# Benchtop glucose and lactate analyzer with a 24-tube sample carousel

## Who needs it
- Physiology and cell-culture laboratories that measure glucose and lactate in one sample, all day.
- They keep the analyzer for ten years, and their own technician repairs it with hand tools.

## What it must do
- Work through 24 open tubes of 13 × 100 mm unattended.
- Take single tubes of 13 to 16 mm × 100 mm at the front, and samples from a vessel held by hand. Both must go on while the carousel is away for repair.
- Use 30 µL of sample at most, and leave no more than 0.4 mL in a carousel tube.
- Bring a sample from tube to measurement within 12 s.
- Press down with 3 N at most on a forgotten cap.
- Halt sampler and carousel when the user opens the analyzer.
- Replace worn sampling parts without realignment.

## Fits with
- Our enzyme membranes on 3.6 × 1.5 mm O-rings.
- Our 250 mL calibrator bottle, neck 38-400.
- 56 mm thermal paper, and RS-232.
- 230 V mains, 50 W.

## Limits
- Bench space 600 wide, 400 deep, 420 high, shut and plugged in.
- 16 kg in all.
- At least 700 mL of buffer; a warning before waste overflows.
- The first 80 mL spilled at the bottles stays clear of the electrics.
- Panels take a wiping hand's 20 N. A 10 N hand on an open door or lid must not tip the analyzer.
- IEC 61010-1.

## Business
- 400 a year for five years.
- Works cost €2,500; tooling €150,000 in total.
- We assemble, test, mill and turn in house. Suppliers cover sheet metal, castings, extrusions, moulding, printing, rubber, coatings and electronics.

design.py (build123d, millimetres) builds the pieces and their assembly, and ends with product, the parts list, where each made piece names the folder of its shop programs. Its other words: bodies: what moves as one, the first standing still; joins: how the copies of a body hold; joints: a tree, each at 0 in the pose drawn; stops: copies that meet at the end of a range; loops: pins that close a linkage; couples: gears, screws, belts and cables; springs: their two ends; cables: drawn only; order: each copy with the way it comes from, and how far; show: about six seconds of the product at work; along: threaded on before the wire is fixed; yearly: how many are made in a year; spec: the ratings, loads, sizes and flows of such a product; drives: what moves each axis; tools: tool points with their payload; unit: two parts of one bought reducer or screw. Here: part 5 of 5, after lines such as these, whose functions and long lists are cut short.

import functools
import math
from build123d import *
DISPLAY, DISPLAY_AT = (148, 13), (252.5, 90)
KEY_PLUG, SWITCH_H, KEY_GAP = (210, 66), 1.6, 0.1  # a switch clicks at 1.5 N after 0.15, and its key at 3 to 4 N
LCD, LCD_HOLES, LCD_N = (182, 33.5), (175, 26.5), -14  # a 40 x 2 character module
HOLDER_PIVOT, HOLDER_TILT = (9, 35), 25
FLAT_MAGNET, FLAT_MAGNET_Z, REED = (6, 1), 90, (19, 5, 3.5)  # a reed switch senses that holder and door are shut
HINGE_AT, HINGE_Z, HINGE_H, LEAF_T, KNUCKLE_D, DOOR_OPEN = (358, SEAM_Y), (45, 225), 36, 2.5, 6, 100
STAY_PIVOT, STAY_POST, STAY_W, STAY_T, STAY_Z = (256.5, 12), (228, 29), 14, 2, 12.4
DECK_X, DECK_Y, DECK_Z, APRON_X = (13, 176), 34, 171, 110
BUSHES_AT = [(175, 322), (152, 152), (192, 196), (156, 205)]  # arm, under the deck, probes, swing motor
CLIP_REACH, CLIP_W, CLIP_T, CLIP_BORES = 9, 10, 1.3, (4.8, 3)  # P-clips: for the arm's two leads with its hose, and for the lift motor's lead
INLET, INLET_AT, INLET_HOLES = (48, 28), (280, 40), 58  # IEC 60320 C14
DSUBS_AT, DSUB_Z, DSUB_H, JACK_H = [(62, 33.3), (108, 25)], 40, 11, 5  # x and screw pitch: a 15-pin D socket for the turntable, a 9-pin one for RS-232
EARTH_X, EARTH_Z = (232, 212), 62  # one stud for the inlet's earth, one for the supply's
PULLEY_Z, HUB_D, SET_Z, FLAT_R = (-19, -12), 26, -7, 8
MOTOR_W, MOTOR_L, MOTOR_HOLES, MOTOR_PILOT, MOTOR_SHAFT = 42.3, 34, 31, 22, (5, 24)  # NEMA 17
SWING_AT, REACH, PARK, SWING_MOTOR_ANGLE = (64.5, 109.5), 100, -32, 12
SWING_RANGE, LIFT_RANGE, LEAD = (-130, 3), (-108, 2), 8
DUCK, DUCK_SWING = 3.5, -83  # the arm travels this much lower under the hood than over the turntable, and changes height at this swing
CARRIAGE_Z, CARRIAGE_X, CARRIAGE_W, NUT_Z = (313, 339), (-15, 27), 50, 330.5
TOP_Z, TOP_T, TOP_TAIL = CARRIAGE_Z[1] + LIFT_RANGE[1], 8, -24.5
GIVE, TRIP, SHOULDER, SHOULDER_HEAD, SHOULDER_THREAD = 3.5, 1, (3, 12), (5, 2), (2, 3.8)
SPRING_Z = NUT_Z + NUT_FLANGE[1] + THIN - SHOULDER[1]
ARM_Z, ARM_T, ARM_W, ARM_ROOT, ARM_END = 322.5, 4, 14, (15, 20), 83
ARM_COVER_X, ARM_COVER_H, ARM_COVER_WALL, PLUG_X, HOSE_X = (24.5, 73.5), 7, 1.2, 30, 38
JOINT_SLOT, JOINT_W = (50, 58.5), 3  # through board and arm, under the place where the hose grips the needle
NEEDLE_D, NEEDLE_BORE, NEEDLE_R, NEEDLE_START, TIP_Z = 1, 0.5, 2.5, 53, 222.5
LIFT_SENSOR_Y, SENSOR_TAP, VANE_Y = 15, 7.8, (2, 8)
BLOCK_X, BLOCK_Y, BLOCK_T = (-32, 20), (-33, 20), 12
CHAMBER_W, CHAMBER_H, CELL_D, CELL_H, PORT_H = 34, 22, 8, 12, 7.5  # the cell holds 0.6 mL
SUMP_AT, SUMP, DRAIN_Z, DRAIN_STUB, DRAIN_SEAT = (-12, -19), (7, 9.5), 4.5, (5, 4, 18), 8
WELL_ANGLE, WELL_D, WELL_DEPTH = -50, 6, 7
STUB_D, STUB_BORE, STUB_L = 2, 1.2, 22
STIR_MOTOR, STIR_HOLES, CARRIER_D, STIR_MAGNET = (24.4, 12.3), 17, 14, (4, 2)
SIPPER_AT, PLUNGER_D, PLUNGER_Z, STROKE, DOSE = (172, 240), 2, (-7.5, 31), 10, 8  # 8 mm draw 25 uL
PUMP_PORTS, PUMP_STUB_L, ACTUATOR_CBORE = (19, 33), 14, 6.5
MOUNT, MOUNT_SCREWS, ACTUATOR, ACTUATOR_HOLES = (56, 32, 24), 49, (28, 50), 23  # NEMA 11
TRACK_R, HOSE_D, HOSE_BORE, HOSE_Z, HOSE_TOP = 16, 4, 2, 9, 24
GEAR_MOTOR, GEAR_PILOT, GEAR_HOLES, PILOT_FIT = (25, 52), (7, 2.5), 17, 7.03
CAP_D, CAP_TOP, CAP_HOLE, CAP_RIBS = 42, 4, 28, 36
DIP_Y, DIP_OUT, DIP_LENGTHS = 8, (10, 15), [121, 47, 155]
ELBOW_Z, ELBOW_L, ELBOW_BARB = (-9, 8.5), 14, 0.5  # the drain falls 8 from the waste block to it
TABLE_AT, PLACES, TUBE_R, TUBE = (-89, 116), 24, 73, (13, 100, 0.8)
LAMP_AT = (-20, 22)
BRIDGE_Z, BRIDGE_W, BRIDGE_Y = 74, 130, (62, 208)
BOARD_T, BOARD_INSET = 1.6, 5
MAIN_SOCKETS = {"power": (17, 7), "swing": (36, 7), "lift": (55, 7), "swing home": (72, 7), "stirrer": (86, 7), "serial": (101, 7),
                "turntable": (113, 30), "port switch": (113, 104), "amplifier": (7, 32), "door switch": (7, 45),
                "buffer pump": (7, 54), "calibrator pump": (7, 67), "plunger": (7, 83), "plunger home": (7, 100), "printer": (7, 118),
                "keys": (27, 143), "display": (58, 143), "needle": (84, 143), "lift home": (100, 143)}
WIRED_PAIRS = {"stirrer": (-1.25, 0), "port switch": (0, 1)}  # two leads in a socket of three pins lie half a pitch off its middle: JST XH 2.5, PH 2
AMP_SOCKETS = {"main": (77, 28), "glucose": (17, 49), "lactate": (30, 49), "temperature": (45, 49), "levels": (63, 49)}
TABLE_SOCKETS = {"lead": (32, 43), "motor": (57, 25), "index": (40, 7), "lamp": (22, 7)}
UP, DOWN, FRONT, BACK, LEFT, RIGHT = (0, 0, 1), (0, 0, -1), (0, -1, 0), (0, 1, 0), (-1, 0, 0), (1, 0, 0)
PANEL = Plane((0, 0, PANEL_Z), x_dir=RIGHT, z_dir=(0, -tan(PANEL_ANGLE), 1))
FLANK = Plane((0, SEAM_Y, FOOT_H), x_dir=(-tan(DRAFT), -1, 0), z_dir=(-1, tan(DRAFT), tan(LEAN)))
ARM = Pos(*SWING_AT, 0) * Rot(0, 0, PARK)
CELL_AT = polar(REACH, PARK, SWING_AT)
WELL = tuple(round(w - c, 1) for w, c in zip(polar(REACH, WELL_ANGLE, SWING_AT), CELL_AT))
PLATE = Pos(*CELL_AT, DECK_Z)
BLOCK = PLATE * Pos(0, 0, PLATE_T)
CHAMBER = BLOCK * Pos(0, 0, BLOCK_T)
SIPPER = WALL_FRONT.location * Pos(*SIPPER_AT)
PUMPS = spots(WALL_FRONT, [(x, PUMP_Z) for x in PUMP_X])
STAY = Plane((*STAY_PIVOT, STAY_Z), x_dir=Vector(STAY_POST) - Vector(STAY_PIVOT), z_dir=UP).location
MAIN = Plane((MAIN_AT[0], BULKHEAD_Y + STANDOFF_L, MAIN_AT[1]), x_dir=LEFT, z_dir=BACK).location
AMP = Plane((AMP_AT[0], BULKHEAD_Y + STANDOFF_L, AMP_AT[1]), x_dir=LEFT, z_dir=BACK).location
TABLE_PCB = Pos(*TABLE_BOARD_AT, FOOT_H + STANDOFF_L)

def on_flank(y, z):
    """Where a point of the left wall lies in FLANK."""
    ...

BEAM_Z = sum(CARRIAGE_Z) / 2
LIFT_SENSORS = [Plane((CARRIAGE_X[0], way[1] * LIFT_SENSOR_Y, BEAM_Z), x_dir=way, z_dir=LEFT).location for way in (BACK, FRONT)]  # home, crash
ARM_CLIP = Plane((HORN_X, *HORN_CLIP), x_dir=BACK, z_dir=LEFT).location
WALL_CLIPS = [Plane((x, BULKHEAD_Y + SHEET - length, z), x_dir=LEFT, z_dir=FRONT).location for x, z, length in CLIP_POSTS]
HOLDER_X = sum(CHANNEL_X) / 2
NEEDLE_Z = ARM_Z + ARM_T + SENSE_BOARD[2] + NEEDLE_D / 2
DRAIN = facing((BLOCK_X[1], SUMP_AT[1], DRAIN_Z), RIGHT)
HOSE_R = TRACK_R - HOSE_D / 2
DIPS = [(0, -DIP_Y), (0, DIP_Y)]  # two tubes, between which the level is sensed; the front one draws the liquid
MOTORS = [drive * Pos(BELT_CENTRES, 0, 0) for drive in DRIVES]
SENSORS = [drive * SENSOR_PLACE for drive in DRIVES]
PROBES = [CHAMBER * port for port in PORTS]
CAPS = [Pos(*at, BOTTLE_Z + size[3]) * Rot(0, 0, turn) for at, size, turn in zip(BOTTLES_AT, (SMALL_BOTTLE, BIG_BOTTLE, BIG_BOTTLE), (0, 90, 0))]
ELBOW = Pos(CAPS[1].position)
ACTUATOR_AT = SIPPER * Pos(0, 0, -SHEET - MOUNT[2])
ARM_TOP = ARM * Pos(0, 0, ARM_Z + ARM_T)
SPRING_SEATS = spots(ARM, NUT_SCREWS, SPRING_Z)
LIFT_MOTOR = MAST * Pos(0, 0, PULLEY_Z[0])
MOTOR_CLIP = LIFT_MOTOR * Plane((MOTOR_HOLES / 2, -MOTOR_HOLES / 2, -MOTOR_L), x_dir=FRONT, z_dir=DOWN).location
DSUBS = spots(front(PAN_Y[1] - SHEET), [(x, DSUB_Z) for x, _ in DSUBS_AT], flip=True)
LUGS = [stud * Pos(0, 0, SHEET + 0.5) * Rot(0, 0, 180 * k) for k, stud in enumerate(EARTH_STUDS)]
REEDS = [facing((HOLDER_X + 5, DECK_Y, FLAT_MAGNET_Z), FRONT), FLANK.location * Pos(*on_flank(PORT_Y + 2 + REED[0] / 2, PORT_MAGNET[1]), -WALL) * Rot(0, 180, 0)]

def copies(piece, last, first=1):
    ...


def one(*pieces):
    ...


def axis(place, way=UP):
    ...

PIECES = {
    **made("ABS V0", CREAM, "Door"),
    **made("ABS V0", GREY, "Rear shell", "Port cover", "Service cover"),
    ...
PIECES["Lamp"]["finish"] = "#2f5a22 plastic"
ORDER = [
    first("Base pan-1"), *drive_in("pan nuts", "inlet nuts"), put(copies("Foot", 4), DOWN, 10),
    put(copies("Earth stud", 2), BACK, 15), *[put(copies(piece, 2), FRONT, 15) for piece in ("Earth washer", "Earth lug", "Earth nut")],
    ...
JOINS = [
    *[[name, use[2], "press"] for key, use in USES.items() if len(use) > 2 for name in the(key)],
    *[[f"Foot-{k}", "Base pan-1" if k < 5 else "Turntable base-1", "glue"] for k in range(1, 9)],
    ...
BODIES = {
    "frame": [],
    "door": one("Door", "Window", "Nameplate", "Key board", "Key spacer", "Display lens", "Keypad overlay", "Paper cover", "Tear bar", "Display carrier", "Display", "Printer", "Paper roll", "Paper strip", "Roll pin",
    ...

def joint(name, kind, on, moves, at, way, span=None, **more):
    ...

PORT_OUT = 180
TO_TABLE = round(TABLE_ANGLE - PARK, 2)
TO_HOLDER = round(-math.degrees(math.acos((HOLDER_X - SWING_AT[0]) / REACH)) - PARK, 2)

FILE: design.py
def cable(d, finish, *way):
    """A cable along straight runs with round corners; a body's name holds for the points after it."""
    points, body = [], "frame"
    for item in way:
        if isinstance(item, str):
            body = item
        else:
            points.append((body, Vector(item)))
    runs = [b[1] - a[1] for a, b in zip(points, points[1:])]
    through = [(*points[0], runs[0])]
    for (body, corner), a, b in zip(points[1:], runs, runs[1:]):
        back = min(5 * d, 0.47 * a.length, 0.47 * b.length)
        through += [(body, corner - a.normalized() * back, a), (body, corner + b.normalized() * back, b)]
    through.append((*points[-1], runs[-1]))
    return {"d": d, "finish": finish, "through": [[body, [round(v, 2) for v in point], [round(v, 3) for v in run.normalized()]] for body, point, run in through]}


def twin(*way):
    """A red and a black lead side by side."""
    return [cable(1.2, finish, *[Vector(p) + Vector(k, k, k) * 0.45 for p in way]) for k, finish in ((1, "red rubber"), (-1, WIRE))]


def point(frame, x, y, z):
    return ((frame.location if isinstance(frame, Plane) else frame) * Pos(x, y, z)).position


def to_main(socket, y):
    """The last run to a socket of the main board, from the depth y."""
    (u, v), (du, dv) = MAIN_SOCKETS[socket], WIRED_PAIRS.get(socket, (0, 0))
    end = point(MAIN, u + du, v + dv, BOARD_T + 1)
    return (end.X, y, end.Z), end


def to_amp(socket, over, y=171):
    """The last run, down under the shield from the height over, to a socket of the amplifier."""
    end = point(AMP, *AMP_SOCKETS[socket], BOARD_T + 1)
    return (end.X, y, over), (end.X, y, end.Z), end


def to_table(socket, z):
    end = point(TABLE_PCB, *TABLE_SOCKETS[socket], BOARD_T + 1)
    return (end.X, end.Y, z), end


def via(bush, dx, dz, before, after):
    """Through a bush of the bulkhead, from one depth to another."""
    x, z = BUSHES_AT[bush]
    return (x + dx, before, z + dz), (x + dx, after, z + dz)


def up_from(frame, x, y, z, rise):
    end = point(frame, x, y, z)
    return end, end + Vector(0, 0, rise)


def dip(n, rise):
    return up_from(CAPS[n], *DIPS[0], CAP_TOP + DIP_OUT[0], rise)


def level_leads(n, *way):
    """A lead on each of a bottle's two tubes; the push-on sockets that grip them are left off."""
    return [cable(1.2, finish, *lead(CAPS[n], (STUB_D / 2, y, CAP_TOP + 4), RIGHT, 12), *[Vector(p) + Vector(k, k, k) * 0.45 for p in way])
            for (_, y), k, finish in zip(DIPS, (-1, 1), (WIRE, "red rubber"))]


def fitting(n, k, rise):
    return up_from(PUMPS[n], k * HOSE_R, HOSE_TOP + 8, HOSE_Z, rise + 6)


def stub(at, drop):
    return up_from(BLOCK, *at, BLOCK_T - WELL_DEPTH - STUB_L, -drop)


def port(k, rise):
    return up_from(SIPPER, 0, 2 + PUMP_STUB_L, PUMP_PORTS[k], rise)


def lead(frame, at, way, length):
    """A lead's first run out of its part."""
    return point(frame, *at), point(frame, *(Vector(at) + Vector(way) * length))


def in_clip(clip, bore, y, dx=0, dz=0):
    """A point on a cable's line through a P-clip."""
    return point(clip, CLIP_REACH + dx, y, CLIP_T + bore / 2 + dz)


def slung(d, finish, moving, lowest, across, fixed):
    """A cable that is clipped on a moving body and on the frame, and hangs free between the two clips through its lowest point."""
    moving, fixed = (cable(d, finish, *way)["through"] for way in (moving, fixed))
    return {"d": d, "finish": finish, "through": [*moving, ["frame", list(lowest), list(across)], *fixed]}


def arched(d, finish, end, radius, *way):
    """A hose that leaves an upright tube with little room above it: it turns to the left in a quarter circle."""
    crown = end + Vector(-radius, 0, radius)
    rest = cable(d, finish, crown, crown + Vector(-2 * radius, 0, 0), *way)
    return {**rest, "through": [["frame", [round(v, 2) for v in end], list(UP)], *rest["through"]]}

def arm_loop(d, finish, aside, inward, on_arm, on_frame):
    """One of the three that pass side by side through the clips on carriage and bulkhead. The loop is 170 long, and the clips are never more than 135 apart."""
    first, second = ([in_clip(clip, CLIP_BORES[0], y, *shift) for y in CLIP_RUN] for clip, shift in ((ARM * ARM_CLIP, (aside, -inward)), (WALL_CLIPS[0], (inward, -aside))))
    return slung(d, finish, ["arm", *on_arm, *first], (124 - 0.6 * aside, 110 + 0.8 * aside, 258 + inward), (0.8, 0.6, 0), [*second[::-1], *on_frame])


CLIP_RUN, MOTOR_RUN = (-12, 3, 14), (-22, 17)  # the straight runs through the large clips and through the lift motor's
MOTOR_PLUG, WIRE, HOSE = (MOTOR_W / 2 + 5, 0, 5.5 - MOTOR_L), "black rubber", "clear"
# Mains 230 V, 0.5 A: inlet with switch and fuse -> supply; earth -> first stud on the pan; second stud -> supply's earth terminal.
# 12 V, 4.2 A from the supply -> main board, fused 3.15 A: A4988 drivers for swing (1.0 A a coil), lift (0.5 A) and plunger (0.5 A); MOSFETs for the two pumps (0.25 A each);
#   printer (0.8 A while it prints); and through a 1.1 A resettable fuse and the 15-pin socket the turntable board: an A4988 (1.0 A), and a 5 V regulator for index sensor and lamp.
# 5 V, 0.4 A from the main board's converter: processor, display, keys, stirrer MOSFET (0.06 A), swing, lift and plunger home sensors, the crash sensor (in the lift home lead),
#   the needle's sensing board, and the amplifier with both electrodes, the thermistor and three level probes. No axis has a brake, and there is no stop button.
# The crash sensor stops the lift when its beam is cut or its lead breaks; the processor then raises the needle and reports the tube.
# The reed switch behind the tube holder lies in the enable line of all four stepper drivers: opening door or holder cuts them, and the processor homes them anew.
#   The second one is wired by its normally closed contact, which the port cover's magnet opens with 11 mT: a fitted cover or a broken lead bars the swing to the turntable.
# The user's mains cord is left off; a lead of several cores is drawn as one, and ends in a keyed plug that is left off
CABLES = [
    *[cable(2, finish, (INLET_AT[0] + dx, 210, 36), (INLET_AT[0] + dx, y, 36), (190, y, 36), (175, y, z), (152, y, z), (152, 178, z))
      for finish, dx, y, z in (("brown rubber", -6, 196, 64), ("blue rubber", 6, 191, 70))],
    cable(2, "green rubber", (INLET_AT[0], 210, 46), (INLET_AT[0], 198, 46), (262, 198, EARTH_Z), (262, 236, EARTH_Z), point(LUGS[0], 15, 0, 1.2)),
    cable(2, "green rubber", point(LUGS[1], 15, 0, 1.2), point(LUGS[1], 29, 0, 3), (176, 212, 74), (152, 205, 79), (152, 178, 79)),
    cable(3, "red rubber", (152, 178, 96), (152, 200, 96), (152, 200, 150), *to_main("power", 200)),
    cable(3, WIRE, *lead(MOTORS[0] * Rot(180, 0, 0), MOTOR_PLUG, RIGHT, 9), *via(3, 0, 0, 142, 192), (125, 192, 182), *to_main("swing", 192)),
    slung(3, WIRE, ["mast", *lead(LIFT_MOTOR, MOTOR_PLUG, RIGHT, 12), *[in_clip(MOTOR_CLIP, CLIP_BORES[1], y) for y in MOTOR_RUN], point(MOTOR_CLIP, CLIP_REACH, MOTOR_RUN[1], 25)], (84, 116, 42), (0.8, 0.6, 0),
          [*[in_clip(WALL_CLIPS[1], CLIP_BORES[1], y) for y in (CLIP_W / 2, -25)], (149.5, 128, 122), *via(1, -2.5, -2, 128, 176), (100, 180, 152), *to_main("lift", 184)]),
    cable(2, WIRE, *lead(SENSORS[0], (5, 0, 8), RIGHT, 10), (80, 45, 140), (112, 75, 138), (150, 116, 138), *via(1, -1.5, 2.5, 134, 168), (90, 170, 155), *to_main("swing home", 176)),
    *twin(*lead(PLATE, (0, 9, -STIR_MOTOR[1]), DOWN, 14), (154, 118, 144), *via(1, 2.5, 0, 136, 184), (100, 190, 150), (70, 190, 155), *to_main("stirrer", 190)),
    # The arm's two leads and its hose flex only in their loop between the two large clips; the crash sensor's lead joins the home sensor's
    arm_loop(2.4, WIRE, -1.2, 0, [*lead(ARM_TOP, (PLUG_X, 5, 2.6), BACK, 16), point(ARM, 26, 35, 346)], [(173, 121.6, 340), *via(0, -2, 0, 121.6, 170), (72, 170, 322), *to_main("needle", 170)]),
    arm_loop(2.4, WIRE, 1.2, 0, [*lead(ARM * LIFT_SENSORS[0], (5, 0, 8), RIGHT, 9), point(ARM, -15, 33, 346)], [(177, 124, 340), *via(0, 2, 0, 124, 174), (56, 174, 322), *to_main("lift home", 174)]),
    cable(1.6, WIRE, "arm", *[point(ARM, TOP_TAIL - 4, k * LIFT_SENSOR_Y, BEAM_Z - drop) for k, drop in ((-1, 4), (-1, 11), (1, 11), (1, 4))]),
    cable(2.5, WIRE, *lead(PROBES[0], (0, 0, 34), UP, 10), (108, 82, 196), (150, 102, 178), (180, 120, 180), *via(2, -2.8, -2, 136, 171), *to_amp("glucose", 186)),
    cable(2.5, WIRE, *lead(PROBES[1], (0, 0, 34), UP, 10), (194, 100, 205), *via(2, 2.8, -2, 130, 166), *to_amp("lactate", 181, 166)),
    cable(2.5, WIRE, *lead(PROBES[2], (0, 0, 34), UP, 9), (180, 108, 200), *via(2, -2.8, 2, 128, 175), (225, 175, 192), *to_amp("temperature", 190, 171)),
    *twin(*lead(REEDS[0], (REED[0] / 2, 0, REED[2] / 2), RIGHT, 15), (120, 110, 95), (154, 124, 130), *via(1, 2, -3.3, 132, 196), *to_main("door switch", 196)),
    *twin(*lead(REEDS[1], (REED[0] / 2, 0, REED[2] / 2), RIGHT, 55), *to_main("port switch", 178)),
    # Each bottle's leads and hose lie in a loop that lets it come out of the bay
    *level_leads(0, (178, 84, 148), (172, 106, 140), (170, 108, 80), (170, 130, 80), (182, 130, 160), *via(2, 0, -4, 140, 160), (205, 160, 187), *to_amp("levels", 180, 165)),
    *level_leads(1, (242, 118, 184), (242, 52, 196), (208, 52, 200), (200, 116, 202), *via(2, 0.3, 3.8, 130, 162), (210, 163, 198), *to_amp("levels", 190, 167)),
    *level_leads(2, (306, 118, 182), (306, 46, 190), (262, 46, 192), (256, 122, 192), (196, 124, 194), *via(2, 3, 2, 134, 164), (212, 166, 195), *to_amp("levels", 186, 169)),
    cable(3, WIRE, point(AMP, *AMP_SOCKETS["main"], BOARD_T + 1), (203, 171, 146), (203, 171, 182), (176, 200, 186), *to_main("amplifier", 200)),
    *[wire for k, name, out, z in ((0, "calibrator pump", 10, 216), (1, "buffer pump", 16, 210))
      for wire in twin(*lead(PUMPS[k], (0, -8, -GEAR_MOTOR[1]), DOWN, out), (200, 202 + out, z), (150, 202 + out, z), *to_main(name, 202 + out))],
    *[cable(d, WIRE, *lead(ACTUATOR_AT, (ACTUATOR[0] / 2 + 5, dz, 5.5 - ACTUATOR[1]), RIGHT, out), (191 + out, 220, z), (150, 215, z), *to_main(name, 205))
      for d, name, dz, out, z in ((3, "plunger", -3, 16, 268), (2, "plunger home", 3, 9, 262))],
    cable(3, WIRE, *lead(DSUBS[1], (0, 0, -11), DOWN, 7), (DSUBS_AT[1][0], 221, 135), (60, 215, 160), *to_main("serial", 205)),
    cable(4, WIRE, *lead(DSUBS[0], (0, 0, -11), DOWN, 13), (DSUBS_AT[0][0], 222, 110), (30, 220, 165), *to_main("turntable", 212)),
    cable(5, "grey rubber", *lead(DSUBS[0], (0, 0, 36), UP, 26), (-50, 300, DSUB_Z), (-50, 212, DSUB_Z), (-89, 202, DSUB_Z), *to_table("lead", DSUB_Z)),
    cable(3, WIRE, *lead(MOTORS[1] * Rot(180, 0, 0), MOTOR_PLUG, RIGHT, 18), (-72, 222, 52), (-64, 195, 34), *to_table("motor", 34)),
    cable(2, WIRE, *lead(SENSORS[1], (0, 0, 15.5), UP, 18), (-60, 122, 34), *to_table("index", 34)),
    *twin((LAMP_AT[0], 33, LAMP_AT[1]), (LAMP_AT[0], 48, LAMP_AT[1]), (-70, 54, 30), *to_table("lamp", 30)),
    # Cables to the door, the first two flat; their loops hang in the box behind the hinges
    cable(1, "grey rubber", *to_main("keys", 176)[::-1], (323, 176, 300), (323, 122, 280), (323, 116, 215), (323, 82, 215), (323, 76, 264), "door", (335, 40, 263), (312, 22, 264), (250, 24, 272), point(PANEL, *KEY_PLUG, -12), point(PANEL, *KEY_PLUG, -3)),
    cable(1, "grey rubber", *to_main("display", 182)[::-1], (100, 182, 312), (330, 182, 306), (330, 124, 284), (330, 118, 212), (330, 84, 212), (330, 80, 268), "door", (335, 48, 268), (315, 62, 280), point(PANEL, DISPLAY_AT[0] + 56, DISPLAY_AT[1], -38), point(PANEL, DISPLAY_AT[0] + 56, DISPLAY_AT[1], LCD_N)),
    cable(3, WIRE, *to_main("printer", 190)[::-1], (336, 190, 284), (337, 128, 284), (337, 124, 200), (337, 92, 200), (337, 90, 276), "door", (325, 70, 276), (312, 100, 300), point(PANEL, 312, 127, -30), point(PANEL, 306, 127, -18), point(PANEL, 289, 127, -18)),
    # Hoses: buffer -> its pump -> plunger pump -> needle; calibrator -> its pump -> well; sump -> waste. A roller pump at rest is the shut valve behind the plunger.
    # Each hose is drawn up to its stub, and is really stretched 5 over it
    cable(3, HOSE, *dip(2, 28), (280, 38, 212), (305, 38, 228), (305, 108, 236), (302, 124, 274), *fitting(1, 1, 16)[::-1]),
    cable(3, HOSE, *fitting(1, -1, 22), (215, 132, 282), *port(0, 26)[::-1]),
    arm_loop(1.6, HOSE, 0, 1.6, [point(ARM, NEEDLE_START, 0, NEEDLE_Z), point(ARM, JOINT_SLOT[0] + 1, 0, NEEDLE_Z), point(ARM_TOP, 47, -1.8, 3.4), point(ARM_TOP, HOSE_X, -1.8, 3.8), point(ARM_TOP, HOSE_X, 22, 3.8), point(ARM, 30, 41, 346)],
             [(128, 106, 340), (146, 104, 280), *port(1, 16)[::-1]]),
    arched(3, HOSE, dip(0, 0)[0], 10, (126, 66, 137), (146, 100, 134), (178, 100, 132), (186, 62, 154), (187, 72, 218), (236, 100, 235), (246, 118, 272), *fitting(0, 1, 14)[::-1]),
    cable(3, HOSE, *fitting(0, -1, 14), (198, 120, 272), (200, 100, 235), (182, 96, 205), (182, 92, 160), (128, 75, 146), (112, 48, 144), *stub(WELL, 16)[::-1]),
    {"d": 6, "finish": HOSE, "through": [["frame", list(point(BLOCK * DRAIN, 0, 0, DRAIN_STUB[2] - DRAIN_SEAT)), list(RIGHT)],
                                         ["frame", list(point(ELBOW, 0, -ELBOW_L, ELBOW_Z[1])), list(BACK)]]},
]
DRAIN_MOUTH = list(point(BLOCK * DRAIN, 0, 0, DRAIN_STUB[2] - DRAIN_SEAT - 1))
FLOWS = [
    {"of": "water", "bar": 0.5, "in": list(point(SIPPER, 0, PUMP_STUB_L + 1, PUMP_PORTS[0])), "out": list(point(SIPPER, 0, PUMP_STUB_L + 1, PUMP_PORTS[1])), "bore": 0.25},
    {"of": "water", "bar": 0.5, "in": list(point(ARM, NEEDLE_START + 1, 0, NEEDLE_Z)), "out": [*CELL_AT, TIP_Z + 1], "bore": NEEDLE_BORE},
    # Cell and well are open to the air, and overflow by gravity
    {"of": "water", "bar": 0, "in": list(point(CHAMBER, 0, 0, PORT_H)), "out": DRAIN_MOUTH, "bore": 2},
    {"of": "water", "bar": 0, "in": list(point(BLOCK, *WELL, BLOCK_T - WELL_DEPTH - STUB_L + 1)), "out": DRAIN_MOUTH, "bore": STUB_BORE},
]

product = {
    "name": "Glucose and lactate analyzer with 24-place turntable",
    "yearly": 400,
    "pieces": PIECES,
    "bodies": BODIES,
    "joins": JOINS,
    "joints": [
        # The whole swing is free midway between the two travel heights. In work the arm changes height, and so stays 2 from the hood and from the tubes' rims
        joint("swing", "hinge", "frame", "mast", (*SWING_AT, DECK_Z), UP, SWING_RANGE, after={"lift": -DUCK / 2}),
        # The stroke is free to its foot over the tube holder, and to its head outside the hood. The needle goes 95 into a tube: to 4.5 above the floor of one 100 long (0.27 mL stay), and to the floor of one 75 long
        joint("lift", "slide", "mast", "nut", (*SWING_AT, NUT_Z), UP, LIFT_RANGE, after={"swing": TO_HOLDER}),
        joint("relief", "slide", "nut", "arm", (*SWING_AT, ARM_Z), UP, (0, GIVE), after={"lift": -DUCK}),
        joint("turntable", "hinge", "frame", "carousel", (*TABLE_AT, BRIDGE_Z), UP),
        joint("plunger", "slide", "frame", "plunger", SIPPER.position, FRONT, (-STROKE, 0)),
        joint("calibrator pump", "hinge", "frame", "calibrator wheel", PUMPS[0].position, FRONT),
        joint("buffer pump", "hinge", "frame", "buffer wheel", PUMPS[1].position, FRONT),
        joint("stirrer", "hinge", "frame", "stirrer", PLATE.position, UP),
        joint("swing rotor", "hinge", "frame", "swing rotor", MOTORS[0].position, UP),
        joint("lift rotor", "hinge", "mast", "lift rotor", (*SWING_AT, DECK_Z + PULLEY_Z[0]), UP),
        joint("turntable rotor", "hinge", "frame", "turntable rotor", MOTORS[1].position, UP),
        # Door and tube holder are moved by hand, and each is kept shut by its magnet
        joint("door", "hinge", "frame", "door", (*HINGE_AT, HINGE_Z[0]), UP, (0, DOOR_OPEN), holds_by="hand"),
        joint("stay", "hinge", "door", "stay", STAY.position, UP),  # it only follows the door, through 104 degrees
        joint("tube holder", "hinge", "door", "tube holder", (HOLDER_X, *HOLDER_PIVOT), RIGHT, (0, HOLDER_TILT), holds_by="hand"),
        joint("port cover", "slide", "frame", "port cover", FLANK.from_local_coords(on_flank(60, 280)), FLANK.x_dir, (0, PORT_OUT), loose=True, after={"door": DOOR_OPEN}),
    ],
    "loops": [{"between": ["stay", "frame"], "type": "slot", "at": [*STAY_POST, STAY_Z], "axis": list(UP), "along": list(axis(STAY, RIGHT))}],
    "stops": [
        {"joint": "lift", "at": LIFT_RANGE[0], "between": one("Carriage", "Swing spindle")},
        {"joint": "lift", "at": LIFT_RANGE[1], "between": one("Carriage", "Top block")},
        {"joint": "relief", "at": 0, "between": one("Shoulder screw", "Crash flag")},
        {"joint": "relief", "at": GIVE, "between": one("Carriage", "Lead nut")},
        {"joint": "plunger", "at": 0, "between": one("Drive hub", "Bulkhead")},
        {"joint": "plunger", "at": -STROKE, "between": one("Drive hub", "Linear actuator")},
        {"joint": "door", "at": 0, "between": one("Catch magnet", "Deck")},
        {"joint": "door", "at": DOOR_OPEN, "between": one("Door stay", "Stay post")},
        {"joint": "tube holder", "at": 0, "between": one("Tube holder", "Holder bracket")},
        {"joint": "tube holder", "at": HOLDER_TILT, "between": one("Tube holder", "Holder bracket")},
    ],
    "springs": [{"copy": name, "from": ["arm", list(seat.position)], "to": ["nut", list(point(seat, 0, 0, NUT_Z - SPRING_Z))]} for name, seat in zip(copies("Relief spring", 2), SPRING_SEATS)],
    "couples": [
        {"follows": "swing rotor", "drive": "swing", "between": ["Small pulley-1", "Large pulley-1"], "belt": "Toothed belt-1"},
        {"follows": "turntable rotor", "drive": "turntable", "between": ["Small pulley-2", "Large pulley-2"], "belt": "Toothed belt-2"},
        {"follows": "lift rotor", "drive": "lift", "ratio": -360 / LEAD, "between": one("Lead screw", "Lead nut"), "unit": True},
    ],
    "drives": [
        {"joint": "swing", "by": ["Stepper motor-1", "Stepper rotor-1"], "rated": 0.35, "peak": 0.5, "speed": 120},
        {"joint": "lift", "by": one("Lift motor", "Lead screw"), "rated": 20, "peak": 35, "speed": 60},
        {"joint": "turntable", "by": ["Stepper motor-2", "Stepper rotor-2"], "rated": 0.35, "peak": 0.5, "speed": 30},
        {"joint": "plunger", "by": one("Linear actuator", "Actuator rod"), "rated": 30, "peak": 50, "speed": 8},
        {"joint": "calibrator pump", "by": ["Gear motor-1", "Gear motor shaft-1"], "rated": 0.11, "peak": 0.35, "speed": 600},
        {"joint": "buffer pump", "by": ["Gear motor-2", "Gear motor shaft-2"], "rated": 0.11, "peak": 0.35, "speed": 600},
        {"joint": "stirrer", "by": one("Stirrer motor", "Stirrer rotor"), "rated": 0.0003, "peak": 0.0015, "speed": 3600},
    ],
    "tools": [{"on": "Needle-1", "at": [*CELL_AT, TIP_Z], "payload_kg": 0.02}],
    "cables": CABLES,
    "order": ORDER,
    "show": [
        {"move": {"door": DOOR_OPEN}, "seconds": 0.5},
        {"move": {"port cover": PORT_OUT}, "seconds": 0.3},
        {"move": {"door": 0}, "seconds": 0.5},
        {"move": {"lift": -DUCK}, "seconds": 0.1},
        {"move": {"swing": DUCK_SWING, "turntable": 360 / PLACES}, "seconds": 0.7},
        {"move": {"lift": 0}, "seconds": 0.1},
        {"move": {"swing": TO_TABLE}, "seconds": 0.4},
        {"move": {"lift": -66}, "seconds": 1.1},
        {"move": {"plunger": -DOSE}, "seconds": 1},
        {"move": {"lift": 0}, "seconds": 1.1},
        {"move": {"swing": DUCK_SWING}, "seconds": 0.4},
        {"move": {"lift": -DUCK}, "seconds": 0.1},
        {"move": {"swing": 0, "turntable": 720 / PLACES}, "seconds": 0.7},
        {"move": {"lift": -26}, "seconds": 0.4},
        {"move": {"plunger": 0, "stirrer": 1440}, "seconds": 1},
        {"move": {"buffer pump": -360, "calibrator pump": -360, "stirrer": 2400}, "seconds": 0.6},
        {"move": {"lift": 0}, "seconds": 0.5},
    ],
    "spec": {"grams": 13900, "volts": 230, "watts": 50, "flows": FLOWS},
}
